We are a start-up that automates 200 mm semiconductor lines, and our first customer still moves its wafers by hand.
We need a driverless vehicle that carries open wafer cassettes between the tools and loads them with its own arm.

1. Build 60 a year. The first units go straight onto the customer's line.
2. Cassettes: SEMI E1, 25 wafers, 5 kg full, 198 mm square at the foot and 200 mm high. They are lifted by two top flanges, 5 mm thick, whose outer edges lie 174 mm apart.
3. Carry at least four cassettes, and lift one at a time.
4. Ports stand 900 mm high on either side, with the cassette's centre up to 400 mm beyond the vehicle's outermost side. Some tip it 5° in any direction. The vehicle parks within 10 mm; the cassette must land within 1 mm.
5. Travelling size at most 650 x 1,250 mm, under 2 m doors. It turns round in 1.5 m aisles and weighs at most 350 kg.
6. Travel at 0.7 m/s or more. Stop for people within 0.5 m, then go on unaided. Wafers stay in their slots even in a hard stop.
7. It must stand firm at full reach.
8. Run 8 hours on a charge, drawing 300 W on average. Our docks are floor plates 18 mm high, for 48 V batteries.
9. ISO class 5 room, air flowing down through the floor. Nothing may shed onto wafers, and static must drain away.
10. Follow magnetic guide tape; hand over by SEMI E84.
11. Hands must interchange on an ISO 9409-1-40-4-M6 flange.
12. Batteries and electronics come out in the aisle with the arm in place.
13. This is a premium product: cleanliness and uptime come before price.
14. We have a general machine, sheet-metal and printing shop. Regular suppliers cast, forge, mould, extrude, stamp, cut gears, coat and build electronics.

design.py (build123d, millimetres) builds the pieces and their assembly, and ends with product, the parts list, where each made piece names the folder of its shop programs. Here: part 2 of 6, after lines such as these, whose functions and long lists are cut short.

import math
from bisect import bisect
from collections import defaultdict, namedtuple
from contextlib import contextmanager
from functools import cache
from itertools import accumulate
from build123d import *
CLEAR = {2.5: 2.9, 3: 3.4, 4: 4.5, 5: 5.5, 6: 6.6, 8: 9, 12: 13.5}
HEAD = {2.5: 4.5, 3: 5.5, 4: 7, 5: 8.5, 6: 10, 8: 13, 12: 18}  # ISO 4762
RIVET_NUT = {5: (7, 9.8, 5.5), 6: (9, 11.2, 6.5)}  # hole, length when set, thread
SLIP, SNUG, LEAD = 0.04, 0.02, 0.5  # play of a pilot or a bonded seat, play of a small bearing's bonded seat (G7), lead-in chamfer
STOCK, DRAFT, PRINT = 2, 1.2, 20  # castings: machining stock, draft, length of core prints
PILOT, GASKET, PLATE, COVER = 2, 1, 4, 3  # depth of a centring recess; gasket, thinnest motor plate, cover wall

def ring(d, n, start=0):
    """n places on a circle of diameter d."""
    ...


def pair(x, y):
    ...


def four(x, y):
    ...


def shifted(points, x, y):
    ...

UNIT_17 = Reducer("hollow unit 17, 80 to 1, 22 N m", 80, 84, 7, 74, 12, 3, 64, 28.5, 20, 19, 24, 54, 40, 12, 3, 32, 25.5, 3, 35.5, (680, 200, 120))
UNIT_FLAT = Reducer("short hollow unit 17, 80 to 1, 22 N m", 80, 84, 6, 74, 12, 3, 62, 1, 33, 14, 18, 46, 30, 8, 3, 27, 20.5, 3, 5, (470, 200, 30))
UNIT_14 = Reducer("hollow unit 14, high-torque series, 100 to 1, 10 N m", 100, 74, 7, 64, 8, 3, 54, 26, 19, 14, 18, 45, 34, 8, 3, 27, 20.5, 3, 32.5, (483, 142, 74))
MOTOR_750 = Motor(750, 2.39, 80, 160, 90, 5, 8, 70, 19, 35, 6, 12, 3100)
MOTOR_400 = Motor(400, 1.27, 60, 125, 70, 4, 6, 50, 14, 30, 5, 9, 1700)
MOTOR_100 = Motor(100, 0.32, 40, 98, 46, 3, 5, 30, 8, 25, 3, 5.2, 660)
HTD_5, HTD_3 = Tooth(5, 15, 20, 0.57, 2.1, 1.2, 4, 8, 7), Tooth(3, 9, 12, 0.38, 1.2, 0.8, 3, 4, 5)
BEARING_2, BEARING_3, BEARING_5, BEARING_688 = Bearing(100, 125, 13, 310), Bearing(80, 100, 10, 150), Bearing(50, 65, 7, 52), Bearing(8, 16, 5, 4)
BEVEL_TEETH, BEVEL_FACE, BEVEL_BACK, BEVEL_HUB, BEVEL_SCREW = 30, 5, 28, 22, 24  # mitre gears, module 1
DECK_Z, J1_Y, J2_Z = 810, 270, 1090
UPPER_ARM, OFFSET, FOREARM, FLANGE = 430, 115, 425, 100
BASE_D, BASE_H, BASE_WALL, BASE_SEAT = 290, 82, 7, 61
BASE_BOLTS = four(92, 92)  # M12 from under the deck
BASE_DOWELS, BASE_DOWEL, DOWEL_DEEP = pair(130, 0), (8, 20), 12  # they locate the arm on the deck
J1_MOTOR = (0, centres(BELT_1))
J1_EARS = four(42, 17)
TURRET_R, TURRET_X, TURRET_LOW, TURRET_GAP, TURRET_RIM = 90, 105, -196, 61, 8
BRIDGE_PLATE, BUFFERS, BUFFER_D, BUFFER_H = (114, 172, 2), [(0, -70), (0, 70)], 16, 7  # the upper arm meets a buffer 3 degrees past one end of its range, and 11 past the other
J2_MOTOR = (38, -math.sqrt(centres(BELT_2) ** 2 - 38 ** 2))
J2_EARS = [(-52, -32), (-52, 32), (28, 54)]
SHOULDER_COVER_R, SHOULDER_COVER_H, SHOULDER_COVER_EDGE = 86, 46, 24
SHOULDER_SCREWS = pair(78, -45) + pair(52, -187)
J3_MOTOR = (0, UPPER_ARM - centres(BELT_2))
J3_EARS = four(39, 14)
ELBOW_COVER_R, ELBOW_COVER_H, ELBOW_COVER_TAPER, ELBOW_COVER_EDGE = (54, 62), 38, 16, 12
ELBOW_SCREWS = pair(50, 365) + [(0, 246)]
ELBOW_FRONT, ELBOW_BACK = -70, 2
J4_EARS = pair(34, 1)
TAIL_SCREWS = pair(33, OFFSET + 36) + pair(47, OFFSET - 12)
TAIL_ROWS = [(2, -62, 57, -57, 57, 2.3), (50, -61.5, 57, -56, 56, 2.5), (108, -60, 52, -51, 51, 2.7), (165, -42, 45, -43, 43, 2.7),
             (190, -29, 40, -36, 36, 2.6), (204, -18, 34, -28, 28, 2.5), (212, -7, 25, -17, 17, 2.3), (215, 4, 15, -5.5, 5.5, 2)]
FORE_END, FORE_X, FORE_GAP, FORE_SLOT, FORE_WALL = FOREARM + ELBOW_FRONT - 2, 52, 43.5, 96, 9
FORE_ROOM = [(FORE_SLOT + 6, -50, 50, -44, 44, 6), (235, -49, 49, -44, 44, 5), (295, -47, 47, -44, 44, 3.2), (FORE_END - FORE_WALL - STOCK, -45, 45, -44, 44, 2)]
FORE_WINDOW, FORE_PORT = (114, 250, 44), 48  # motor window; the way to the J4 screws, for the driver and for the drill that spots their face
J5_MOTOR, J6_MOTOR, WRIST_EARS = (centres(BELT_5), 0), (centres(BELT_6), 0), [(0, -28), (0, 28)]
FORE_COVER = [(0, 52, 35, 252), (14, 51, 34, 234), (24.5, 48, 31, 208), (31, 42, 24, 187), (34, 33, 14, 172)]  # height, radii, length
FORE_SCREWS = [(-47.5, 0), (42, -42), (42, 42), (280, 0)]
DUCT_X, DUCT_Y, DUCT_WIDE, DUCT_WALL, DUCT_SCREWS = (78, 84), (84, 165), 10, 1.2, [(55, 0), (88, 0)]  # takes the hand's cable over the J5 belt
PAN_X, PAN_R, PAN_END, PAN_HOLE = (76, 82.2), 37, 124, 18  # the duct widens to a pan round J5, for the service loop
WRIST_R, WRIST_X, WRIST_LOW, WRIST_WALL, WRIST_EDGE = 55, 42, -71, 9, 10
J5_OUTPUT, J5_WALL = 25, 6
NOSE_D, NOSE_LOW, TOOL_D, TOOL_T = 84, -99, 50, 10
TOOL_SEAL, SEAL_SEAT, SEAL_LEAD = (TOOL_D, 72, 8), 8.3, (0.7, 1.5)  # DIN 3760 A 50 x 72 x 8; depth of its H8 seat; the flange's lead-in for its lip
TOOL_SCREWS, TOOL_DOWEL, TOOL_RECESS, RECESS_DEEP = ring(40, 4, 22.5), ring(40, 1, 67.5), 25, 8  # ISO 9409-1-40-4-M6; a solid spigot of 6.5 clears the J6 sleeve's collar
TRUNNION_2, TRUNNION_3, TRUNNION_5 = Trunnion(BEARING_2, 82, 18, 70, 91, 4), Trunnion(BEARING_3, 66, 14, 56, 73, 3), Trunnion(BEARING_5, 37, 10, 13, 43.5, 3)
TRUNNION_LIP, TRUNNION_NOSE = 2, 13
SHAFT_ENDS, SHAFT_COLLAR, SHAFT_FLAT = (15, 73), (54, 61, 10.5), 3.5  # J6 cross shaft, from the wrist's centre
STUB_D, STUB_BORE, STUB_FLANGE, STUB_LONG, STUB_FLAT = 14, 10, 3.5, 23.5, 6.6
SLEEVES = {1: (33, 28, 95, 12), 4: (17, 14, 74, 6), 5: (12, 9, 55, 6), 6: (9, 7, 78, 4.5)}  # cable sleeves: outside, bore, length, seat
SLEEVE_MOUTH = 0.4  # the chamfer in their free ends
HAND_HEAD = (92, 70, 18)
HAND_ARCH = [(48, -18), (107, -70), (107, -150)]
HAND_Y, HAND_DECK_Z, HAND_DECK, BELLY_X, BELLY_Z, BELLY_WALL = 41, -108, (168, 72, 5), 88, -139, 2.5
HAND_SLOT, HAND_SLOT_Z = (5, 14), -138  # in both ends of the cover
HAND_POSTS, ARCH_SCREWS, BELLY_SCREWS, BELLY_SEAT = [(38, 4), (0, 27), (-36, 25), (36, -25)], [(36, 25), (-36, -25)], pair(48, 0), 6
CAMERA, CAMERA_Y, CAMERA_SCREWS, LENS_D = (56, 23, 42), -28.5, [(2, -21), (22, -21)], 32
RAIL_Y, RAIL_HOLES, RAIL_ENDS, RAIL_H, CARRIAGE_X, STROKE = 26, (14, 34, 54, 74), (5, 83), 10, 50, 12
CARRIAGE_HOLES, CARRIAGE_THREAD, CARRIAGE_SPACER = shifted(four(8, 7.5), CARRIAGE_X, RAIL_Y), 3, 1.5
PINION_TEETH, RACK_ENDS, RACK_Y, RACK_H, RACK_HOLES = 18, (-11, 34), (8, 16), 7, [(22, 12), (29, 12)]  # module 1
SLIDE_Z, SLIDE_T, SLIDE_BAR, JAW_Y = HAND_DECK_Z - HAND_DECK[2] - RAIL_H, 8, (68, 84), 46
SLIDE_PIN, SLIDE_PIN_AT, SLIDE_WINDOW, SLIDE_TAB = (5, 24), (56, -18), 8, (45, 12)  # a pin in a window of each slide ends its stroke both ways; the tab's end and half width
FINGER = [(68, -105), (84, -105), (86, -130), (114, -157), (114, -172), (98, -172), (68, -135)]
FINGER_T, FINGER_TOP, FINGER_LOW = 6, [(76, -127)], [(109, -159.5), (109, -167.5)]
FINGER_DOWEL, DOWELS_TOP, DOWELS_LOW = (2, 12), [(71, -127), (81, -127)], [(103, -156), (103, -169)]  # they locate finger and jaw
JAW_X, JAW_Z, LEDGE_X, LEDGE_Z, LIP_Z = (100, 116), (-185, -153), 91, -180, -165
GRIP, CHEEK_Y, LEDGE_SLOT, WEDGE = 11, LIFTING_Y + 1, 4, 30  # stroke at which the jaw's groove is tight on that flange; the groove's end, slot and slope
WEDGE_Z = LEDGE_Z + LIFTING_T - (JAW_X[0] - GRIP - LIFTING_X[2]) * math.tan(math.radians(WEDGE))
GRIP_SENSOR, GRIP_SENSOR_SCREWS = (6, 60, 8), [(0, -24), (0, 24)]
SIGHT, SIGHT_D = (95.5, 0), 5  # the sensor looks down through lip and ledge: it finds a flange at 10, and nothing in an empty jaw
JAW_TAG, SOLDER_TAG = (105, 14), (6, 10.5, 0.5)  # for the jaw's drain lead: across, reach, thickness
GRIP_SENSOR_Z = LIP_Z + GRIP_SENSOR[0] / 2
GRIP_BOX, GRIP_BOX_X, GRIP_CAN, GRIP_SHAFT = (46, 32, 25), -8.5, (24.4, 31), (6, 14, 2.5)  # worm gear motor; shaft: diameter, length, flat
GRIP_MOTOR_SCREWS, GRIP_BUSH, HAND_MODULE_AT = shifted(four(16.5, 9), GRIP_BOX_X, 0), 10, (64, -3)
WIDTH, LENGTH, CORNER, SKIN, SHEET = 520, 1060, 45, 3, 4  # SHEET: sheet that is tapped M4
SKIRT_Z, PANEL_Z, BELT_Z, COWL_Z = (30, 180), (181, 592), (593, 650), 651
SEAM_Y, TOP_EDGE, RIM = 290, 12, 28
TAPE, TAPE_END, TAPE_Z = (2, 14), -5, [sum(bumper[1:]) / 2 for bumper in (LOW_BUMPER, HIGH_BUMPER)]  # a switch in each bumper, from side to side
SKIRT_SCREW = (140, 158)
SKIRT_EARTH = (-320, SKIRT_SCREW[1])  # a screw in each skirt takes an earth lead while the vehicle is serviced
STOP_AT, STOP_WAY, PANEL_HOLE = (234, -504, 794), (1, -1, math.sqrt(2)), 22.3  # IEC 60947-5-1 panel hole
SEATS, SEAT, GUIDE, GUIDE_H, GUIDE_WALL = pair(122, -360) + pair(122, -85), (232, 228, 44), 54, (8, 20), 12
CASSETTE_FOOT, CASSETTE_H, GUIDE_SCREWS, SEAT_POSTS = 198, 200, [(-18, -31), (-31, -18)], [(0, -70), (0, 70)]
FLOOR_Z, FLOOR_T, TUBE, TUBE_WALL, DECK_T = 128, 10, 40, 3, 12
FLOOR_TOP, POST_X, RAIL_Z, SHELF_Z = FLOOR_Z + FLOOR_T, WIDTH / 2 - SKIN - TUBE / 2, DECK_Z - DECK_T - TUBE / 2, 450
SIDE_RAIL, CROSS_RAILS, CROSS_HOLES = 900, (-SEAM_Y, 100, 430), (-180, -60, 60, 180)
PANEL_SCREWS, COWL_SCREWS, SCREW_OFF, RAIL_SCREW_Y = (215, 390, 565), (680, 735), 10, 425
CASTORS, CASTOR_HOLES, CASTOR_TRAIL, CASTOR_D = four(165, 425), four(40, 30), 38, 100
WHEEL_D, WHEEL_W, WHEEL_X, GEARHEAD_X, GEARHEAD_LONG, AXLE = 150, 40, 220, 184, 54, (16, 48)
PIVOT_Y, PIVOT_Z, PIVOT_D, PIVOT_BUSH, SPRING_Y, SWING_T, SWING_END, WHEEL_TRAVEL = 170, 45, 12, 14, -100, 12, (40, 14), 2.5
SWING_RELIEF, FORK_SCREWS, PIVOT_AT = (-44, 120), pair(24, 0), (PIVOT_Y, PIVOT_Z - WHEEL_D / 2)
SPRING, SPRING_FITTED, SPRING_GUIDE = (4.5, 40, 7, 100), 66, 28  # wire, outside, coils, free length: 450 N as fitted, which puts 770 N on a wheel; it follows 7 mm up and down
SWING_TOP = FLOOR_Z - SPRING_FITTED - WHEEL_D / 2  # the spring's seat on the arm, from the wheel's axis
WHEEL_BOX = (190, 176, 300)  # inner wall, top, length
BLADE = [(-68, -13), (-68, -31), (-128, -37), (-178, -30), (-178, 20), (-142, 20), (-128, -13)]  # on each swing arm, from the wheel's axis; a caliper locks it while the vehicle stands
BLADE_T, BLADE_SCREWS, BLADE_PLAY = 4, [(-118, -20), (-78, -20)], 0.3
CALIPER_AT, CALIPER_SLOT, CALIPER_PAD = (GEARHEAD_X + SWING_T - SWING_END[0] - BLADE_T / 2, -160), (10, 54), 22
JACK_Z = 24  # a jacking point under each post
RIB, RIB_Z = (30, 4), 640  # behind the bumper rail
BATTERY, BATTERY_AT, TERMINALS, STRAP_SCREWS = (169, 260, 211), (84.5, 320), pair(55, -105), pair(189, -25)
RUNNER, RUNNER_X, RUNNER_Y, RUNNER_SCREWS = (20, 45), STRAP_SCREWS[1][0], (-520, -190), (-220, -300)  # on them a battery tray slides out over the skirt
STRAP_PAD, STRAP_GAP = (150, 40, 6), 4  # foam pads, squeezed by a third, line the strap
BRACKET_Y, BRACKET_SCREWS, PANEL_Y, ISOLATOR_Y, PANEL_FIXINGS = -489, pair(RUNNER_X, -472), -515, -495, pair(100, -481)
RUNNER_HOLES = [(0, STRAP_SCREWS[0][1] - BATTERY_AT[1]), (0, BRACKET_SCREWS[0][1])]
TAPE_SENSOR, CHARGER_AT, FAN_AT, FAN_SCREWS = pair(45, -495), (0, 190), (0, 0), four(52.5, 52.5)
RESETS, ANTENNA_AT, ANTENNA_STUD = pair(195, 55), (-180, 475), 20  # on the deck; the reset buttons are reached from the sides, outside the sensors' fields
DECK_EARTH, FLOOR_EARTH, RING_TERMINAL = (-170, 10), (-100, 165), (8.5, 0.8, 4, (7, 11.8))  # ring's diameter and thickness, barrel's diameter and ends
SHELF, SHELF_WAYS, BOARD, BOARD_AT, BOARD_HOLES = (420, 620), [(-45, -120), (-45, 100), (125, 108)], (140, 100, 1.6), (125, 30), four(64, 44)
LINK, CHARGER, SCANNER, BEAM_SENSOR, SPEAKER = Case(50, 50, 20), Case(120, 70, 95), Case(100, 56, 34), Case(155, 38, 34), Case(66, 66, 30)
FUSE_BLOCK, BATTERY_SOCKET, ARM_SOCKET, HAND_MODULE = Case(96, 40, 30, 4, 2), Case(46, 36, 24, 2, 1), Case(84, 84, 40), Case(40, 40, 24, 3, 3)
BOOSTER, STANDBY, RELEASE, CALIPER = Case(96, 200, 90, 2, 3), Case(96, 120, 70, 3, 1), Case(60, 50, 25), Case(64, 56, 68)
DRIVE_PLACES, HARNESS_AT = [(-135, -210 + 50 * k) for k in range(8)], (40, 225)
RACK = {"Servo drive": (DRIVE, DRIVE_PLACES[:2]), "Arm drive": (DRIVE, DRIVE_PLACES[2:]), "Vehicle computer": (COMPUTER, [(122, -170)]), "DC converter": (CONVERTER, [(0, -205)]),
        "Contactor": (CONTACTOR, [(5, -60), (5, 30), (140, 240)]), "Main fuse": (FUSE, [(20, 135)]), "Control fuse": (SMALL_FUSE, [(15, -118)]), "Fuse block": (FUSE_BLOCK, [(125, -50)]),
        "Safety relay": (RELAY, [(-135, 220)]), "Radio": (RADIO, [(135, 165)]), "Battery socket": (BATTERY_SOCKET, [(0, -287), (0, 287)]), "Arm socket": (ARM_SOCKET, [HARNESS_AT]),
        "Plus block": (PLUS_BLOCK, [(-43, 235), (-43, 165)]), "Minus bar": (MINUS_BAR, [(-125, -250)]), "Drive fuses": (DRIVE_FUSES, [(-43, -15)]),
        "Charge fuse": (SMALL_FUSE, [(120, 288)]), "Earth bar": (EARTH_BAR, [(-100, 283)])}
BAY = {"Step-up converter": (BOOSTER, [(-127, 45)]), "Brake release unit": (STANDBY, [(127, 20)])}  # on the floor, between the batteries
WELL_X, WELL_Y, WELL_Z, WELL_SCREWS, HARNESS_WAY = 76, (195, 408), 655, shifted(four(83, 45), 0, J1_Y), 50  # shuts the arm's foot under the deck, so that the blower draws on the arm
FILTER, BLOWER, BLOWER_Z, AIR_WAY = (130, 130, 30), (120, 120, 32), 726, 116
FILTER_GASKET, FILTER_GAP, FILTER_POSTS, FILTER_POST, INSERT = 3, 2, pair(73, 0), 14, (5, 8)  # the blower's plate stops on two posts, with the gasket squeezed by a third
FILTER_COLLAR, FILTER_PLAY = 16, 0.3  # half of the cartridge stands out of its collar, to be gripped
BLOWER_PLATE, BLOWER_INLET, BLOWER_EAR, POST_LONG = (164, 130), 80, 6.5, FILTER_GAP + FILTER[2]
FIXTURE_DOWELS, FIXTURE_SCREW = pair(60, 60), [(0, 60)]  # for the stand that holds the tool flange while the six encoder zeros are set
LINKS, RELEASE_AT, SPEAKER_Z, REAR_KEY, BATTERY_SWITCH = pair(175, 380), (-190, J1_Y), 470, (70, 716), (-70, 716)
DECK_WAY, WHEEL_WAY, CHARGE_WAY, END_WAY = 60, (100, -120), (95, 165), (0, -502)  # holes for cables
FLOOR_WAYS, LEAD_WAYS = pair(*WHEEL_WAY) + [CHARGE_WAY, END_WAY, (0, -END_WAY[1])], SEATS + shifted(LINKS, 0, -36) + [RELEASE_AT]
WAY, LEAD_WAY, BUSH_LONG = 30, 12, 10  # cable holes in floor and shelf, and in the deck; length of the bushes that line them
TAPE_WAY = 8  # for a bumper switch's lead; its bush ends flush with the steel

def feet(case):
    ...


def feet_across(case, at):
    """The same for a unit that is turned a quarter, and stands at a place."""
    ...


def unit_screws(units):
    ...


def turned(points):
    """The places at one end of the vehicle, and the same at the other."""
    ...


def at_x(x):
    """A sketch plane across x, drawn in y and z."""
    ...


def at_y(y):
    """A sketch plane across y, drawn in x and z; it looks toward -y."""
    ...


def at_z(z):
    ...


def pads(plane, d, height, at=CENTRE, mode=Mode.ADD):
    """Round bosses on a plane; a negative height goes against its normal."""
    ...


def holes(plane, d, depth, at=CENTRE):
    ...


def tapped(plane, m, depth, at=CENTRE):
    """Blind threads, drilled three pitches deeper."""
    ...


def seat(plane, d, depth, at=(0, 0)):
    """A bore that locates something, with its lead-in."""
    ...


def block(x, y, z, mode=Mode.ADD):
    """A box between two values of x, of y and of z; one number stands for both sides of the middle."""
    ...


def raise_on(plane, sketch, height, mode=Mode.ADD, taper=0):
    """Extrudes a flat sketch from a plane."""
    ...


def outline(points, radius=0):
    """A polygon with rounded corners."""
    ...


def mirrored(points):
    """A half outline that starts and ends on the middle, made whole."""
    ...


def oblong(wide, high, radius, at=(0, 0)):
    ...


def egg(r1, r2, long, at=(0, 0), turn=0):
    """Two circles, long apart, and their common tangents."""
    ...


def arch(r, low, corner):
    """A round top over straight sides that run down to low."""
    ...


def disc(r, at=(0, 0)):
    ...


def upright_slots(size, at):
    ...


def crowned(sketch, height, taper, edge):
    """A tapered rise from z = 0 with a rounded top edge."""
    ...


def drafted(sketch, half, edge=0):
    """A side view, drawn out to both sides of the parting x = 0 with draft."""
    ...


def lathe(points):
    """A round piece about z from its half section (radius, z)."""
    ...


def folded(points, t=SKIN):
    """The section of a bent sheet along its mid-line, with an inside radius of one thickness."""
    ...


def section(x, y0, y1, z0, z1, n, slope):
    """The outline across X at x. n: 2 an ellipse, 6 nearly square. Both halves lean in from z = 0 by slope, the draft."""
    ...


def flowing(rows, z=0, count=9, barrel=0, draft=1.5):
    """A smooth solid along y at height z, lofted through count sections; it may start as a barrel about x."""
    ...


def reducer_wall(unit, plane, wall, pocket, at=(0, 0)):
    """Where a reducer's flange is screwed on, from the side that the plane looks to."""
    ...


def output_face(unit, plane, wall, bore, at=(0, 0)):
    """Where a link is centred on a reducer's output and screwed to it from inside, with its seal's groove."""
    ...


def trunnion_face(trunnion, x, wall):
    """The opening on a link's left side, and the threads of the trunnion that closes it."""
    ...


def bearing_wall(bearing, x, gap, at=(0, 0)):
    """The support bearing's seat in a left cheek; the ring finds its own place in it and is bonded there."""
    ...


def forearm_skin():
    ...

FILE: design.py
@cache
def forearm_rooms():
    out, (start, end, high) = FORE_X + 4 + PRINT, FORE_WINDOW
    with BuildPart() as rooms:
        add(flowing(FORE_ROOM))
        raise_on(at_z(-WRIST_R - PRINT), oblong(2 * FORE_GAP, FORE_SLOT + 80, 3, (0, FORE_SLOT / 2 - 40)), 2 * (WRIST_R + PRINT))  # the fork's slot
        raise_on(at_x(-out), oblong(end - start, high, 4, ((start + end) / 2, 0)), 2 * out)
        pads(at_y(FORE_SLOT - 1), FORE_PORT - 2 * STOCK, -10)
        pads(at_x(-out), BEARING_5.od - 4 - 2 * STOCK, 2 * out)
    return rooms.part


def make_forearm():
    with BuildPart() as arm:
        add(forearm_skin())
        add(forearm_rooms(), mode=Mode.SUBTRACT)
        block(FORE_X, (-100, FORE_END), 100, Mode.INTERSECT)
        holes(at_y(FORE_SLOT - 1), FORE_PORT, FORE_SLOT - 1 - FORE_END + FORE_WALL)
        holes(at_x(FORE_X), 3, FORE_GAP - FORE_X, DUCT_SCREWS)
        output_face(UNIT_17, Plane((0, FORE_END, 0), x_dir=(1, 0, 0), z_dir=(0, 1, 0)), FORE_WALL, SLEEVES[4][0])
        reducer_wall(UNIT_FLAT, at_x(FORE_X), FORE_X - FORE_GAP, 1)
        bearing_wall(BEARING_5, FORE_X, FORE_GAP)
        for way, motor in ((1, J5_MOTOR), (-1, J6_MOTOR)):
            holes(at_x(way * FORE_X), 3, -way * 12, shifted(WRIST_EARS, *motor) + FORE_SCREWS)
    return arm.part


@cache
def wrist_skin():
    with BuildPart() as skin:
        add(drafted(arch(WRIST_R, WRIST_LOW - STOCK - 1, WRIST_EDGE + 2), WRIST_X + STOCK, WRIST_EDGE))
        raise_on(at_x(WRIST_X + STOCK), disc(UNIT_FLAT.body / 2 + 1 - STOCK), J5_OUTPUT + PILOT - WRIST_X, Mode.SUBTRACT, 3)
    return skin.part


@cache
def wrist_rooms():
    inner = WRIST_X - WRIST_WALL
    with BuildPart() as rooms:
        add(drafted(arch(WRIST_R - 5, WRIST_LOW + WRIST_WALL, 6), inner, 4))
        pads(at_x(J5_OUTPUT - J5_WALL), UNIT_FLAT.body + 12, WRIST_X, mode=Mode.SUBTRACT)
        pads(at_x(0), TRUNNION_5.spigot - 2 * STOCK, -WRIST_X - STOCK - PRINT)
        pads(at_z(WRIST_LOW + WRIST_WALL + 2), UNIT_14.body - 2 * STOCK, -WRIST_WALL - 2 - PRINT)
    return rooms.part


def make_wrist():
    with BuildPart() as wrist:
        add(wrist_skin())
        add(wrist_rooms(), mode=Mode.SUBTRACT)
        block(WRIST_X, 100, (WRIST_LOW, 100), Mode.INTERSECT)
        holes(at_x(J5_OUTPUT + PILOT), UNIT_FLAT.body + 2, WRIST_X)
        output_face(UNIT_FLAT, at_x(J5_OUTPUT + PILOT), J5_WALL + PILOT, SLEEVES[5][0])
        holes(at_x(J5_OUTPUT - J5_WALL + 0.5), HEAD[3] + 0.5, -1, ring(UNIT_FLAT.out_pcd, UNIT_FLAT.out_n))
        trunnion_face(TRUNNION_5, WRIST_X, WRIST_WALL)
        seat(at_z(WRIST_LOW), UNIT_14.body, WRIST_WALL + 2)
        holes(at_z(WRIST_LOW), 3, WRIST_WALL + 2, ring(UNIT_14.pcd, UNIT_14.n, 22.5))
    return wrist.part


def make_cable_duct():
    """A channel and a pan on two legs, which stand inside the J5 belt; the channel steps over the motor's shaft, and the cover is their lid."""
    (floor, top), (low, rim), neck, half = DUCT_X, PAN_X, DUCT_Y[0], DUCT_WIDE / 2
    with BuildPart() as duct:
        raise_on(at_x(low), egg(PAN_R, half, neck), rim - low)
        block((low, top), (neck, PAN_END), half)
        block(DUCT_X, DUCT_Y, half)
        pads(at_x(FORE_X), DUCT_WIDE - 1, low - FORE_X, DUCT_SCREWS)
        raise_on(at_x(low + DUCT_WALL), egg(PAN_R - DUCT_WALL, half - DUCT_WALL, neck), top - low, Mode.SUBTRACT)
        block((low + DUCT_WALL, top), (neck, PAN_END - DUCT_WALL), half - DUCT_WALL, Mode.SUBTRACT)
        block((floor + DUCT_WALL, top), DUCT_Y, half - DUCT_WALL, Mode.SUBTRACT)
        holes(at_x(low), PAN_HOLE, DUCT_WALL)
        holes(at_x(FORE_X), CLEAR[3], top - FORE_X, DUCT_SCREWS)
        holes(at_x(FORE_X + 5), HEAD[3] + 0.5, top - FORE_X, DUCT_SCREWS)
    return duct.part


# ================================================================ arm covers and gaskets
def cover(outer, inner, screws, m, height):
    """A shell with sunk screw wells; it lies on z = 0."""
    with BuildPart() as part:
        add(inner)
        pads(at_z(-1), HEAD[m] + 4.5, height + 2, screws, Mode.SUBTRACT)
        room = part.part
        add(outer, mode=Mode.REPLACE)
        add(room, mode=Mode.SUBTRACT)
        holes(at_z(0), CLEAR[m], height, screws)
        holes(at_z(COVER + 1), HEAD[m] + 1, height, screws)
    return part.part


def gasket(outer, inner, screws, m):
    with BuildPart() as part:
        raise_on(at_z(0), outer, GASKET)
        raise_on(at_z(0), inner, GASKET, Mode.SUBTRACT)
        pads(at_z(0), CLEAR[m] + 7, GASKET, screws)
        holes(at_z(0), CLEAR[m], GASKET, screws)
    return part.part


def shoulder_outline(less=0):
    return arch(SHOULDER_COVER_R - less, TURRET_LOW + 2 + less, 30 - less)


def make_shoulder_cover():
    outer = crowned(shoulder_outline(), SHOULDER_COVER_H, 3, SHOULDER_COVER_EDGE)
    inner = crowned(shoulder_outline(COVER), SHOULDER_COVER_H - COVER, 3, SHOULDER_COVER_EDGE - COVER)
    return cover(outer, inner, SHOULDER_SCREWS, 4, SHOULDER_COVER_H)


def make_shoulder_gasket():
    return gasket(shoulder_outline(), shoulder_outline(5), SHOULDER_SCREWS, 4)


def elbow_outline(less=0):
    return egg(ELBOW_COVER_R[0] - less, ELBOW_COVER_R[1] - less, UPPER_ARM - J3_MOTOR[1], J3_MOTOR, 90)


def make_elbow_cover():
    outer = crowned(elbow_outline(), ELBOW_COVER_H, ELBOW_COVER_TAPER, ELBOW_COVER_EDGE)
    inner = crowned(elbow_outline(COVER), ELBOW_COVER_H - COVER, ELBOW_COVER_TAPER, ELBOW_COVER_EDGE - COVER)
    return cover(outer, inner, ELBOW_SCREWS, 4, ELBOW_COVER_H)


def make_elbow_gasket():
    return gasket(elbow_outline(), elbow_outline(4), ELBOW_SCREWS, 4)


def forearm_bulge(less):
    top = FORE_COVER[-1][0]
    with BuildPart() as part:
        loft([Pos(0, 0, h * (top - less) / top) * egg(r1 - less, r2 - less, long - 2 * less) for h, r1, r2, long in FORE_COVER])
    return part.part


def make_forearm_cover():
    high, (nose, _) = FORE_COVER[-1][0], FORE_SCREWS[0]
    with BuildPart() as shell:
        add(cover(forearm_bulge(0), forearm_bulge(2.2), FORE_SCREWS, 3, high))
        block((2 * nose, nose), HEAD[3] / 2 + 0.5, (COVER + 1, high), Mode.SUBTRACT)  # the well at the nose is open to the side
    return shell.part


def make_forearm_gasket():
    _, r1, r2, long = FORE_COVER[0]
    return gasket(egg(r1, r2, long), egg(r1 - 4, r2 - 4, long), FORE_SCREWS, 3)


def tail_outline(less=0):
    _, bottom, top, left, right, n = TAIL_ROWS[0]
    face = Face(section(0, bottom + less * 0.4, top - less, left + less, right - less, n, 0))
    return Pos(0, OFFSET) * Rot(0, 0, 90) * Plane.YZ.to_local_coords(face)


def make_tail_gasket():
    return gasket(tail_outline(), tail_outline(7), TAIL_SCREWS, 3)


def make_tail_cover():
    wall = 2.5
    rows = [(y - wall, a + wall, b - wall, c + wall, d - wall, n) for y, a, b, c, d, n in TAIL_ROWS]
    with BuildPart() as room:
        add(flowing(rows, OFFSET, count=34, draft=0))
        pads(at_y(0), 11, -TAIL_ROWS[-1][0], TAIL_SCREWS, Mode.SUBTRACT)
    with BuildPart() as tail:
        add(flowing(TAIL_ROWS, OFFSET, count=34, draft=0))
        add(room.part, mode=Mode.SUBTRACT)
        holes(at_y(0), CLEAR[3], -20, TAIL_SCREWS)
        holes(at_y(ELBOW_BACK + 5), 6.5, -TAIL_ROWS[-1][0], TAIL_SCREWS)
    return tail.part


# ================================================================ small parts of the arm
def plate_t(motor):
    """A motor plate is as thick as the motor's screws, at least."""
    return max(PLATE, motor.m)


def motor_plate(motor, ears, m, slide):
    """Carries a motor; its slots run along slide (degrees), to tension the belt."""
    with BuildSketch() as sketch:
        add(oblong(motor.side, motor.side, 4))
        for u, v in ears:
            inside = (max(-motor.side / 2 + 7, min(motor.side / 2 - 7, u)), max(-motor.side / 2 + 7, min(motor.side / 2 - 7, v)))
            add(egg(m + 2.5, m + 2.5, math.dist(inside, (u, v)), inside, math.degrees(math.atan2(v - inside[1], u - inside[0]))))
        with Locations(*ears):
            SlotCenterToCenter(2, CLEAR[m], rotation=slide, mode=Mode.SUBTRACT)
    with BuildPart() as plate:
        extrude(sketch.sketch, amount=plate_t(motor))
        holes(at_z(0), motor.pilot + 0.3, plate_t(motor))
        holes(at_z(0), motor.m, plate_t(motor), ring(motor.pcd, 4, 45))
    return plate.part


def make_j1_motor_plate():
    return motor_plate(MOTOR_400, J1_EARS, 5, 90)


def make_j2_motor_plate():
    return motor_plate(MOTOR_750, J2_EARS, 5, math.degrees(math.atan2(J2_MOTOR[1], J2_MOTOR[0])))


def make_j3_motor_plate():
    return motor_plate(MOTOR_400, J3_EARS, 4, 90)


def make_j4_motor_plate():
    return motor_plate(MOTOR_100, J4_EARS, 3, 90)


def make_wrist_motor_plate():
    return motor_plate(MOTOR_100, WRIST_EARS, 3, 0)


def make_bridge_plate():
    with BuildPart() as plate:
        raise_on(at_z(0), oblong(*BRIDGE_PLATE[:2], 4), BRIDGE_PLATE[2])
        holes(at_z(0), CLEAR[4], BRIDGE_PLATE[2], BUFFERS)
    return plate.part


def trunnion_section(t):
    """Spigot, bearing seat and lip; z = 0 lies on the link."""
    spigot, r, top = (t.spigot - SLIP) / 2, (t.bearing.bore + 0.02) / 2, t.long + TRUNNION_LIP
    return [(spigot - LEAD, -3), (spigot, -3 + LEAD), (spigot, 0), (r - LEAD, 0), (r, LEAD), (r, t.long), (r + 2, t.long), (r + 2, top)]


def trunnion(t, bore):
    with BuildPart() as part:
        add(lathe(trunnion_section(t) + bore))
        holes(at_z(0), CLEAR[t.m], t.long + TRUNNION_LIP, ring(t.pcd, 6))
    return part.part


def open_trunnion(t):
    r, top = t.bore / 2, t.long + TRUNNION_LIP
    return trunnion(t, [(r + 1, top), (r, top - 1), (r, -2), (r + 1, -3)])


def make_shoulder_trunnion():
    return open_trunnion(TRUNNION_2)


def make_elbow_trunnion():
    return open_trunnion(TRUNNION_3)


def make_wrist_trunnion():
    """Also carries the J6 cross shaft, in two 688 bearings whose outer rings slide in and are bonded."""
    t, b = TRUNNION_5, BEARING_688
    r, top, low = (b.od + SNUG) / 2, t.long + TRUNNION_LIP, -TRUNNION_NOSE
    return trunnion(t, [(r + LEAD, top), (r, top - LEAD), (r, top - b.wide), (t.bore / 2 + LEAD, top - b.wide), (t.bore / 2 + LEAD, low + b.wide), (r, low + b.wide), (r, low + LEAD), (r + LEAD, low), (r + 4, low), (r + 4, -3)])


def make_cross_shaft():
    (start, end), (a, b, collar), r = SHAFT_ENDS, SHAFT_COLLAR, (BEARING_688.bore - 0.01) / 2
    tight, first = (BEARING_688.bore + 0.006) / 2, WRIST_X - TRUNNION_NOSE  # k5 under both bearings
    with BuildPart() as shaft:
        add(lathe([(0, start), (r - LEAD, start), (r, start + LEAD), (r, first - LEAD), (tight, first), (tight, a), (collar / 2, a), (collar / 2, b), (r, b), (r, end - LEAD), (r - LEAD, end), (0, end)]))
        for z in (BEVEL_SCREW, b + HTD_3.wide / 2):  # flats for the set screws
            block((SHAFT_FLAT, 9), 9, (z - 3, z + 3), Mode.SUBTRACT)
    return shaft.part


def make_bevel_stub():
    """Screwed to the J6 reducer's input; z = 0 lies on it."""
    r, bore, flange, shoulder = (STUB_D - 0.02) / 2, STUB_BORE / 2, UNIT_14.in_d / 2 + 1.5, -WRIST_LOW - UNIT_14.low - BEVEL_BACK
    cup = (UNIT_14.in_d + SLIP) / 2
    with BuildPart() as stub:
        add(lathe([(bore, 0), (cup, 0), (cup, -PILOT), (flange, -PILOT), (flange, STUB_FLANGE), (r + 0.4, STUB_FLANGE), (r + 0.4, shoulder), (r, shoulder), (r, STUB_LONG - LEAD), (r - LEAD, STUB_LONG), (bore, STUB_LONG)]))
        holes(at_z(0), CLEAR[3], STUB_FLANGE, ring(UNIT_14.in_pcd, 6))
        z = shoulder + BEVEL_BACK - BEVEL_SCREW
        block((STUB_FLAT, 9), 9, (z - 3, z + 3), Mode.SUBTRACT)
    return stub.part


def make_sleeve(joint):
    """Keeps the cables off a reducer's spinning bore; bonded into the link up to its collar at z = 0."""
    d, bore, long, grip = SLEEVES[joint]
    r, fit, free = bore / 2, (d - SLIP) / 2, d / 2 - 0.2
    return lathe([(r + LEAD, 1.5), (d / 2 + 1.5, 1.5), (d / 2 + 1.5, 0), (fit, 0), (fit, -grip + 1), (free, -grip), (free, -long), (r + SLEEVE_MOUTH, -long), (r, SLEEVE_MOUTH - long), (r, 1.5 - LEAD)])


def make_wrist_nose():
    """Covers the J6 reducer's flange, under its screws, and seats the lip seal below their heads; z = 0 lies on that flange."""
    u, r, seal = UNIT_14, NOSE_D / 2, TOOL_SEAL[1] / 2
    low, rim, bore = NOSE_LOW - WRIST_LOW + u.flange, u.flange - 0.5, u.body / 2 + 0.5
    with BuildPart() as nose:
        add(lathe([(bore, 0), (u.od / 2 + 0.2, 0), (u.od / 2 + 0.2, rim), (r, rim), (r, -6), (r - 3, -8), (r - 3, low + 1), (r - 4, low),
                   (seal + 0.3, low), (seal, low + 1), (seal, low + SEAL_SEAT), (bore, low + SEAL_SEAT)]))
        holes(at_z(0), CLEAR[3], low, ring(u.pcd, u.n))
        holes(at_z(-6), HEAD[3] + 0.5, low, ring(u.pcd, u.n))
    return nose.part


def make_tool_flange(stock=0):
    """z = 0 is the tool face, to ISO 9409-1-40-4-M6; the lip seal runs on its rim, which is turned with stock and ground."""
    u, r, spigot, bore = UNIT_14, TOOL_D / 2, (UNIT_14.shaft + 5 - SLIP) / 2, SLEEVES[6][0] / 2
    with BuildPart() as flange:
        add(lathe([(bore, RECESS_DEEP), (TOOL_RECESS / 2, RECESS_DEEP), (TOOL_RECESS / 2, LEAD), (TOOL_RECESS / 2 + LEAD, 0), (r - LEAD, 0), (r + stock, LEAD + stock),
                   (r + stock, TOOL_T - SEAL_LEAD[1] * (1 + stock / SEAL_LEAD[0])), (r - SEAL_LEAD[0], TOOL_T), (spigot, TOOL_T), (spigot, TOOL_T + 1.5), (bore, TOOL_T + 1.5)]))
        holes(at_z(0), CLEAR[3], TOOL_T, ring(u.out_pcd, u.out_n))
        holes(at_z(0), HEAD[3] + 0.5, 3.5, ring(u.out_pcd, u.out_n))
        holes(at_z(0), 6, TOOL_T, TOOL_SCREWS + TOOL_DOWEL)
    return flange.part


# ================================================================ the hand
def make_hand_head():
    long, wide, high = HAND_HEAD
    with BuildPart() as head:
        raise_on(at_z(0), oblong(long, wide, 10), -high)
        pads(at_z(0), TOOL_RECESS - SLIP, 2)
        holes(at_z(2), 12, -high - 2)
        holes(at_z(0), CLEAR[6], -high, TOOL_SCREWS)
        holes(at_z(-high), 11, 7, TOOL_SCREWS)
        holes(at_z(0), 6, -high, TOOL_DOWEL)
        tapped(at_z(-high), 4, 9, HAND_POSTS + ARCH_SCREWS)
    return head.part


def hand_arch(less):
    (x0, z0), (x1, z1), (_, low) = HAND_ARCH
    with BuildSketch() as front:
        add(outline(mirrored([(0, z0 - less), (x0 - less / 3, z0 - less), (x1 - less, z1 - less / 2), (x1 - less, low - less), (0, low - less)])))
        fillet(front.vertices().group_by(Axis.Y)[1], 26 - less)
    with BuildPart() as part:
        raise_on(at_y(HAND_Y - less), front.sketch, 2 * (HAND_Y - less))
        ends = part.faces().sort_by(Axis.Y)
        fillet([e for face in (ends[0], ends[-1]) for e in face.edges() if e.center().Z > low], 6 - less)
    return part.part


def make_hand_cover():
    top, skirt = HAND_ARCH[0][1], HAND_DECK_Z - HAND_DECK[2]
    with BuildPart() as shell:
        add(hand_arch(0))
        add(hand_arch(COVER), mode=Mode.SUBTRACT)
        block(HAND_ARCH[1][0] - 12, 60, (-200, skirt), Mode.SUBTRACT)  # the arch that the fingers move in
        block(CAMERA[0] / 2 + 1, (-60, -30), (skirt, HAND_DECK_Z + CAMERA[2] + 1), Mode.SUBTRACT)
        raise_on(at_x(-HAND_ARCH[1][0]), upright_slots(HAND_SLOT, [(0, HAND_SLOT_Z)]), 2 * HAND_ARCH[1][0], Mode.SUBTRACT)
        holes(at_z(top), 54, -COVER)
        holes(at_z(top), 9, -COVER, HAND_POSTS)  # the posts pass, and stand on the head
        holes(at_z(top), CLEAR[4], -COVER, ARCH_SCREWS)
    return shell.part


def make_hand_belly():
    """A closed tray under rails, racks and pinion: nothing that they shed can fall on a cassette."""
    top, inside = HAND_DECK_Z - HAND_DECK[2], BELLY_X - BELLY_WALL
    with BuildPart() as belly:
        block(BELLY_X, HAND_Y, (BELLY_Z, top))
        fillet(belly.faces().sort_by(Axis.Z)[0].edges(), 4)
        block(inside, HAND_Y - BELLY_WALL, (BELLY_Z + BELLY_WALL, top), Mode.SUBTRACT)
        for way in (1, -1):  # the ends of the slides come out here, above the tray's rim
            block((way * (SLIDE_BAR[0] - STROKE - 1.5), way * inside), JAW_Y, (SLIDE_Z - SLIDE_T - 1, top), Mode.SUBTRACT)
        pads(at_z(BELLY_Z + 1), 10, top - BELLY_Z - 1, BELLY_SCREWS)
        holes(at_z(top), CLEAR[3], BELLY_Z - top, BELLY_SCREWS)
        holes(at_z(top - BELLY_SEAT), 6.5, BELLY_Z - top, BELLY_SCREWS)
    return belly.part


def make_hand_deck():
    """Carries the gear motor, the hand's module, the camera, both rails and the slides' stop pins."""
    t = HAND_DECK[2]
    with BuildPart() as deck:
        raise_on(at_z(0), oblong(*HAND_DECK[:2], 5), t)
        holes(at_z(0), GRIP_BUSH + 0.2, t)
        holes(at_z(0), CLEAR[3], t, GRIP_MOTOR_SCREWS + CAMERA_SCREWS)
        holes(at_z(0), 4, t, feet_across(HAND_MODULE, HAND_MODULE_AT))
        holes(at_z(0), CLEAR[4], t, HAND_POSTS)
        holes(at_z(0), 3, t, turned([(x, RAIL_Y) for x in RAIL_HOLES]) + BELLY_SCREWS)
        holes(at_z(0), SLIDE_PIN[0], t, turned([SLIDE_PIN_AT]))
    return deck.part

def make_finger_slide():
    """Rides on a carriage, and carries a rack and two fingers."""
    (a, b), near, far, (x, y), (end, half) = SLIDE_BAR, RACK_Y[0], RAIL_Y + 11, SLIDE_PIN_AT, SLIDE_TAB
    tab = [(a, y + half), (end, y + half), (end, y - half), (a, y - half)]
    with BuildSketch() as plan:
        add(outline([(14, near), (a, near), *tab, (a, -JAW_Y), (b, -JAW_Y), (b, JAW_Y), (a, JAW_Y), (a, far), (36, far), (14, near + 10)]))
        fillet([v for v in plan.vertices() if end - 0.1 < v.X < a + 0.1 and abs(v.Y) < JAW_Y - 1], 4)
        with Locations((x + STROKE / 2, y)):
            SlotOverall(STROKE + SLIDE_PIN[0], SLIDE_WINDOW, mode=Mode.SUBTRACT)
    with BuildPart() as slide:
        raise_on(at_z(SLIDE_Z), plan.sketch, -SLIDE_T)
        holes(at_z(SLIDE_Z), CLEAR[3], -SLIDE_T, CARRIAGE_HOLES + RACK_HOLES)
        for way in (1, -1):
            tapped(at_y(way * JAW_Y), 3, way * 7, FINGER_TOP)
            holes(at_y(way * JAW_Y), FINGER_DOWEL[0], way * 7, DOWELS_TOP)
    return slide.part


def make_finger():
    with BuildPart() as finger:
        raise_on(at_z(0), outline(FINGER, 3), FINGER_T)
        holes(at_z(0), CLEAR[3], FINGER_T, FINGER_TOP + FINGER_LOW)
        holes(at_z(0), FINGER_DOWEL[0], FINGER_T, DOWELS_TOP + DOWELS_LOW)
    return finger.part


def make_jaw():
    """Its groove takes a cassette's lifting flange: the mouth leads it in from 2.5 too high or low, and the roof wedges it down on the ledge."""
    deep, ends = JAW_X[0] - LEDGE_X, [(-CHEEK_Y, WEDGE_Z), (CHEEK_Y, WEDGE_Z)]
    mouth = deep * math.tan(math.radians(WEDGE))
    with BuildPart() as jaw:
        block(JAW_X, JAW_Y, JAW_Z)
        block((LEDGE_X, JAW_X[0]), JAW_Y, (JAW_Z[0], LIP_Z))
        raise_on(at_x(LEDGE_X), egg(LEDGE_SLOT / 2, LEDGE_SLOT / 2, 2 * CHEEK_Y, (-CHEEK_Y, LEDGE_Z + LEDGE_SLOT / 2)), deep + LEAD, Mode.SUBTRACT)
        raise_on(at_y(CHEEK_Y), outline([(LEDGE_X, WEDGE_Z - mouth), (JAW_X[0], WEDGE_Z), (LEDGE_X, WEDGE_Z + mouth)]), 2 * CHEEK_Y, Mode.SUBTRACT)
        with Locations(*[at_x(LEDGE_X + deep / 2).location * Pos(*end) for end in ends]):
            Cone(mouth, 0, deep, mode=Mode.SUBTRACT)
        for way in (1, -1):
            tapped(at_y(way * JAW_Y), 3, way * 8, FINGER_LOW)
            holes(at_y(way * JAW_Y), FINGER_DOWEL[0], way * 7, DOWELS_LOW)
        holes(at_x(JAW_X[0]), CLEAR[3], JAW_X[1] - JAW_X[0], shifted([(y, 0) for _, y in GRIP_SENSOR_SCREWS], 0, GRIP_SENSOR_Z))
        holes(at_z(LIP_Z), SIGHT_D, JAW_Z[0] - LIP_Z, [SIGHT])
        tapped(at_z(JAW_Z[1]), 3, -7, [JAW_TAG])
    return jaw.part


def make_rack():
    """Module 1; a gap faces the pinion's centre when the hand is open."""
    line, slope = PINION_TEETH / 2, math.tan(math.radians(20))
    mouth, root = math.pi / 4 + 0.04 + 1.1 * slope, math.pi / 4 + 0.04 - 1.25 * slope
    with BuildPart() as rack:
        block(RACK_ENDS, RACK_Y, (0, RACK_H))
        for k in range(-3, 6):
            raise_on(at_z(0), outline(shifted([(-mouth, -1.1), (mouth, -1.1), (root, 1.25), (-root, 1.25)], k * math.pi, line)), RACK_H, Mode.SUBTRACT)
        holes(at_z(0), 3, RACK_H, RACK_HOLES)
    return rack.part


def flank(teeth, r, backlash):
    """Half the angle that an involute tooth of module 1 takes at radius r."""
    base, involute = teeth / 2 * math.cos(math.radians(20)), lambda a: math.tan(a) - a
    return (math.pi / 2 - backlash) / teeth + involute(math.radians(20)) - involute(math.acos(min(base / r, 1)))


def make_pinion():
    """Its set screw lies in a gap between the teeth, on +x."""
    z = PINION_TEETH
    radii = [z / 2 + h for h in (-1.25, -0.54, -0.25, 0.1, 0.55, 1)]
    tooth = [(r, -flank(z, r, 0.08)) for r in radii] + [(r, flank(z, r, 0.08)) for r in radii[::-1]]
    points = [(r * math.cos(a + math.tau * (k + 0.5) / z), r * math.sin(a + math.tau * (k + 0.5) / z)) for k in range(z) for r, a in tooth]
    with BuildPart() as pinion:
        raise_on(at_z(0), outline(points), RACK_H)
        holes(at_z(0), GRIP_SHAFT[0], RACK_H)
        holes(at_x(0), 3, z, [(0, RACK_H / 2)])
    return pinion.part


# ================================================================ welded chassis
def plan(more=0):
    """The body's outline, or one that lies so much outside it."""
    return oblong(WIDTH + 2 * more, LENGTH + 2 * more, CORNER + more)


def wrap(heights, end):
    """A sheet bent round the front end, back to y = end."""
    with BuildPart() as part:
        raise_on(at_z(heights[0]), plan(), heights[1] - heights[0])
        raise_on(at_z(0), plan(-SKIN), DECK_Z, Mode.SUBTRACT)
        block(WIDTH, (end, LENGTH), DECK_Z, Mode.SUBTRACT)
    return part.part


def make_floor_plate():
    top, y = at_z(FLOOR_TOP), BATTERY_AT[1]
    middle = GEARHEAD_X + SWING_T - SWING_END[0] / 2
    with BuildPart() as plate:
        raise_on(at_z(FLOOR_Z), plan(-SKIN), FLOOR_T)
        for x in (-WHEEL_X, WHEEL_X):
            raise_on(top, oblong(WHEEL_W + 8, 136, 6, (x, 0)), -FLOOR_T, Mode.SUBTRACT)
        holes(top, AIR_WAY, -FLOOR_T, [FAN_AT])
        holes(top, WAY, -FLOOR_T, FLOOR_WAYS)
        holes(top, 8, -FLOOR_T, [p for c in CASTORS for p in shifted(CASTOR_HOLES, *c)])
        holes(top, CLEAR[8], -FLOOR_T, pair(middle, SPRING_Y) + [p for c in pair(middle, PIVOT_Y) for p in shifted(FORK_SCREWS, *c)])
        holes(top, 6, -FLOOR_T, turned(shifted(STRAP_SCREWS, 0, -y) + BRACKET_SCREWS))
        holes(top, CLEAR[6], -FLOOR_T, turned([p for y in RUNNER_SCREWS for p in pair(RUNNER_X, y)]))
        holes(top, 4, -FLOOR_T, turned(TAPE_SENSOR) + shifted(FAN_SCREWS, *FAN_AT) + shifted(feet(CHARGER), *CHARGER_AT) + unit_screws(BAY))
        holes(top, 4, -FLOOR_T, [p for c in pair(*CALIPER_AT) for p in shifted(feet(CALIPER), *c)] + [FLOOR_EARTH])
    return plate.part


def make_skirt():
    with BuildPart() as skirt:
        add(wrap(SKIRT_Z, -0.5))
        holes(at_y(-LENGTH / 2), TAPE_WAY, -SKIN, [(0, TAPE_Z[0])])
        holes(at_x(-WIDTH / 2), CLEAR[4], WIDTH, [(-SKIRT_SCREW[0], SKIRT_SCREW[1])])
        holes(at_x(-WIDTH / 2), 5, SKIN, [SKIRT_EARTH])
    return skirt.part


def make_bumper_rail():
    with BuildPart() as rail:
        add(wrap(BELT_Z, -0.5))
        holes(at_y(-LENGTH / 2), TAPE_WAY, -SKIN, [(0, TAPE_Z[1])])
    return rail.part


def make_end_rib():
    """Lies flat behind the bumper rail, from post to post round the end; with it the rail bears 3 kN."""
    wide, thick = RIB
    with BuildPart() as rib:
        raise_on(at_z(RIB_Z), plan(-SKIN), thick)
        raise_on(at_z(RIB_Z), plan(-SKIN - wide), thick, Mode.SUBTRACT)
        block(WIDTH, (-SEAM_Y - TUBE / 2, LENGTH), DECK_Z, Mode.SUBTRACT)
    return rib.part


def make_side_rib():
    with BuildPart() as rib:
        block((WIDTH / 2 - SKIN - RIB[0], WIDTH / 2 - SKIN), SEAM_Y - TUBE / 2, (RIB_Z, RIB_Z + RIB[1]))
    return rib.part


def tube(start, end, m, at):
    """Square tube along z, with countersunk holes for rivet nuts in its +x wall at (y, z)."""
    with BuildPart() as part:
        raise_on(at_z(start), oblong(TUBE, TUBE, 4), end - start)
        raise_on(at_z(start), oblong(TUBE - 2 * TUBE_WALL, TUBE - 2 * TUBE_WALL, 1), end - start, Mode.SUBTRACT)
        for spot in at:
            seat(at_x(TUBE / 2), RIVET_NUT[m][0], -TUBE_WALL, spot)
    return part.part


POST_NUTS = [p for z in PANEL_SCREWS + COWL_SCREWS for p in pair(SCREW_OFF, z)]
SIDE_NUTS, CROSS_NUTS = [(0, y) for y in (-RAIL_SCREW_Y, 0, RAIL_SCREW_Y)], [(0, x) for x in CROSS_HOLES]


def make_post():
    return tube(FLOOR_TOP, RAIL_Z - TUBE / 2, 5, POST_NUTS)


def make_jack_post():
    """Takes a toe jack. To change a tyre, the spring post's screw is undone from above and the vehicle is raised 200: the arm swings down, and the wheel comes clear under the skirt."""
    return tube(JACK_Z, FLOOR_Z, 5, [])


def make_side_rail():
    return tube(-SIDE_RAIL / 2, SIDE_RAIL / 2, 5, SIDE_NUTS)


def make_cross_rail():
    return tube(TUBE / 2 - POST_X, POST_X - TUBE / 2, 6, CROSS_NUTS)


def deck_outline(less):
    x, y, cut = WIDTH / 2 - RIM - less, LENGTH / 2 - RIM - less, 38
    return outline([(x, cut - y), (x, y - cut), (x - cut, y), (cut - x, y), (-x, y - cut), (-x, cut - y), (cut - x, -y), (x - cut, -y)], 5)


DECK_SCREWS = [(x, y) for y in CROSS_RAILS for x in CROSS_HOLES if y != CROSS_RAILS[1] or abs(x) > BASE_D / 2]


def make_deck():
    top = at_z(DECK_Z)
    with BuildPart() as deck:
        raise_on(top, deck_outline(0.5), -DECK_T)
        raise_on(top, oblong(106, 70, 8, (0, J1_Y + J1_MOTOR[1])), -DECK_T, Mode.SUBTRACT)  # the J1 motor hangs through
        holes(top, DECK_WAY, -DECK_T, [(0, J1_Y)])
        holes(top, LEAD_WAY, -DECK_T, LEAD_WAYS)  # sensor leads
        holes(top, CLEAR[12], -DECK_T, shifted(BASE_BOLTS, 0, J1_Y))
        holes(top, CLEAR[6], -DECK_T, DECK_SCREWS)
        holes(top, CLEAR[3], -DECK_T, turned(PANEL_FIXINGS))
        holes(top, 4, -DECK_T, [p for s in SEATS for p in shifted(SEAT_POSTS, *s)] + [p for s in LINKS for p in shifted(feet(LINK), *s)] + feet_across(RELEASE, RELEASE_AT) + WELL_SCREWS + [DECK_EARTH])
        holes(top, PANEL_HOLE, -DECK_T, RESETS)
        holes(top, 12.2, -DECK_T, [ANTENNA_AT])
        holes(top, BASE_DOWEL[0], -DECK_T, shifted(BASE_DOWELS, 0, J1_Y) + FIXTURE_DOWELS)
        holes(top, 6, -DECK_T, FIXTURE_SCREW)
    return deck.part


def make_arm_well():
    """Hangs under the deck round the J1 motor and the harness; the filter sits in a collar on its front wall, between two posts."""
    (front, back), top, nest = WELL_Y, DECK_Z - DECK_T, FILTER[0] + 2 * FILTER_PLAY
    size, middle, posts = (2 * WELL_X, back - front), (0, (front + back) / 2), shifted(FILTER_POSTS, 0, BLOWER_Z)
    with BuildPart() as well:
        raise_on(at_z(WELL_Z), oblong(*size, 9, middle), top - WELL_Z)
        for x, y in WELL_SCREWS:
            raise_on(at_z(top), oblong(20, 14, 3, (x - math.copysign(3, x), y)), -PLATE)
        pads(at_y(front - POST_LONG), FILTER_POST, -POST_LONG - FILTER_POST, posts)
        raise_on(at_y(front + COVER), oblong(nest + 2 * COVER, nest + 2 * COVER, COVER, (0, BLOWER_Z)), COVER + FILTER_COLLAR)
        raise_on(at_y(front), oblong(nest, nest, 0, (0, BLOWER_Z)), FILTER_COLLAR, Mode.SUBTRACT)
        raise_on(at_z(WELL_Z + COVER), oblong(*(v - 2 * COVER for v in size), 9 - COVER, middle), top, Mode.SUBTRACT)
        holes(at_z(top), CLEAR[4], -PLATE, WELL_SCREWS)
        holes(at_z(WELL_Z), HARNESS_WAY, COVER, [HARNESS_AT])
        holes(at_y(front), AIR_WAY, -COVER, [(0, BLOWER_Z)])
        holes(at_y(front - POST_LONG), INSERT[0], -INSERT[1] - 2, posts)
    return well.part


def make_blower_plate():
    """Clamps the filter. Its two thumb screws lie under the cross rail, and are reached from the sides."""
    with BuildPart() as plate:
        raise_on(at_z(0), oblong(*BLOWER_PLATE, 8), SHEET)
        holes(at_z(0), BLOWER_INLET, SHEET)
        holes(at_z(0), 4, SHEET, FAN_SCREWS)
        holes(at_z(0), CLEAR[4], SHEET, FILTER_POSTS)
    return plate.part


# ================================================================ running gear
def make_swing_arm():
    """The right one. Origin on the wheel's axis, x = 0 on the gearhead's face; the low pivot keeps the wheel loaded when it pulls or brakes."""
    (wide, high), (end, low), half, boss = SWING_END, PIVOT_AT, 34, 16
    x, tip, top = (SWING_T - wide, SWING_T), SPRING_Y - SPRING[1] / 2 - 7, SWING_TOP
    side = [(tip, top - high), (-2 * half, top - high), (-half, -half - 2), (end + boss, low - boss), (end + boss, low + boss), (half, 14), (half, half), (-half, half), (-half, top), (tip, top)]
    with BuildPart() as arm:
        raise_on(at_x(x[0]), outline(side, 6.5), wide)
        block((x[0], 0), SWING_RELIEF, 50, Mode.SUBTRACT)
        seat(at_x(0), MOTOR_400.pilot, SWING_T)
        holes(at_x(0), CLEAR[5], SWING_T, ring(MOTOR_400.pcd, 4, 45))
        holes(at_x(x[0]), PIVOT_BUSH, wide, [PIVOT_AT])
        holes(at_z(top), 12.5, -high, [(sum(x) / 2, SPRING_Y)])
        tapped(at_x(x[0]), 6, 14, BLADE_SCREWS)
    return arm.part


def make_left_swing_arm():
    with BuildPart() as arm:
        add(make_swing_arm())
        mirror(about=Plane.YZ, mode=Mode.REPLACE)
    return arm.part


def make_lock_blade():
    with BuildPart() as blade:
        raise_on(at_z(0), outline(BLADE, 4), BLADE_T)
        holes(at_z(0), CLEAR[6], BLADE_T, BLADE_SCREWS)
    return blade.part


def make_pivot_fork():
    """Origin on the pivot, midway between its cheeks."""
    gap, top = SWING_END[0] / 2 + 0.2, FLOOR_Z - PIVOT_Z
    with BuildSketch() as front:
        add(oblong(2 * gap + 26, top + 14, 0, (0, top / 2 - 7)))
        add(oblong(2 * gap, 70, 7, (0, -3)), mode=Mode.SUBTRACT)
    with BuildPart() as fork:
        raise_on(at_y(14), front.sketch, 28)
        holes(at_x(-50), PIVOT_D, 100)
        tapped(at_z(top), 8, -18, FORK_SCREWS)
    return fork.part


def make_pivot_pin():
    half, r = SWING_END[0] / 2 + 13.2, (PIVOT_D - 0.03) / 2
    with BuildPart() as pin:
        add(lathe([(0, -half - 3), (8, -half - 3), (8, -half), (r, -half), (r, half - LEAD), (r - LEAD, half), (0, half)]))
        tapped(at_z(half), 6, -12)
    return pin.part


def spring_post_ends():
    """Where the arm meets the post's shoulder and its washer, measured from the floor plate."""
    arm, lift = PIVOT_Y - SPRING_Y, math.tan(math.radians(WHEEL_TRAVEL))
    return round(SPRING_FITTED - (arm + SPRING_GUIDE / 2) * lift, 1), round(SPRING_FITTED + SWING_END[1] + (arm + 9) * lift, 1)


def make_spring_post():
    """Guides the spring and ends the wheel's travel both ways; it hangs from z = 0."""
    (bump, droop), r = spring_post_ends(), SPRING_GUIDE / 2
    with BuildPart() as post:
        add(lathe([(0, 0), (r - LEAD, 0), (r, -LEAD), (r, -bump), (5, -bump), (5, LEAD - droop), (5 - LEAD, -droop), (0, -droop)]))
        tapped(at_z(0), 8, -14)
        tapped(at_z(-droop), 6, 12)
    return post.part


def make_wheel_spring():
    wire, outside = SPRING[:2]
    return lathe([(outside / 2 - wire, 0), (outside / 2, 0), (outside / 2, SPRING_FITTED), (outside / 2 - wire, SPRING_FITTED)])


def make_wheel_box():
    """Lies over a drive wheel's slot, and keeps what the tyre flings off the electrics; screwed to both skirts."""
    (wall, top, long), (y, z) = WHEEL_BOX, SKIRT_SCREW
    inner, outer = wall + SHEET / 2, WIDTH / 2 - SKIN - SHEET / 2
    with BuildPart() as box:
        raise_on(at_y(long / 2), folded([(inner, FLOOR_TOP), (inner, top), (outer, top), (outer, FLOOR_TOP)], SHEET), long)
        holes(at_x(WIDTH / 2 - SKIN), 4, -SHEET, pair(y, z))
    return box.part


# ================================================================ sheet parts inside
def make_battery_runner():
    """Screwed to the floor from below; the screws of the strap and of the sensor bracket pass through it."""
    wide, high = RUNNER
    with BuildPart() as runner:
        block(wide / 2, RUNNER_Y, (0, high))
        holes(at_z(0), CLEAR[6], high, RUNNER_HOLES)
        tapped(at_z(0), 6, 18, [(0, y) for y in RUNNER_SCREWS])
    return runner.part


def make_battery_tray():
    y, half = BATTERY[1] / 2 + 1.5 * SKIN, STRAP_SCREWS[1][0] + 14
    with BuildPart() as tray:
        raise_on(at_x(-half), folded([(-y, 22), (-y, SKIN / 2), (y, SKIN / 2), (y, 22)]), 2 * half)
        holes(at_z(0), CLEAR[6], SKIN, STRAP_SCREWS)
    return tray.part


def make_battery_strap():
    x, top, y = BATTERY_AT[0] + BATTERY[0] / 2 + STRAP_GAP + SKIN / 2, BATTERY[2] + STRAP_GAP + SKIN / 2, STRAP_SCREWS[0][1]
    with BuildPart() as strap:
        raise_on(at_y(y + STRAP_PAD[1] / 2), folded([(-x - 30, SKIN / 2), (-x, SKIN / 2), (-x, top), (x, top), (x, SKIN / 2), (x + 30, SKIN / 2)]), STRAP_PAD[1])
        holes(at_z(0), CLEAR[6], SKIN, STRAP_SCREWS)
    return strap.part


SHELF_SCREWS = four(CROSS_HOLES[-1], SEAM_Y)


def make_shelf():
    x = SHELF[0] / 2 - SHEET / 2
    with BuildPart() as shelf:
        raise_on(at_y(SHELF[1] / 2), folded([(-x, 24), (-x, SHEET / 2), (x, SHEET / 2), (x, 24)], SHEET), SHELF[1])
        holes(at_z(0), CLEAR[6], SHEET, SHELF_SCREWS)
        holes(at_z(0), WAY, SHEET, SHELF_WAYS)
        holes(at_z(0), 4, SHEET, unit_screws(RACK))
        holes(at_z(0), 3, SHEET, shifted(BOARD_HOLES, *BOARD_AT))
    return shelf.part
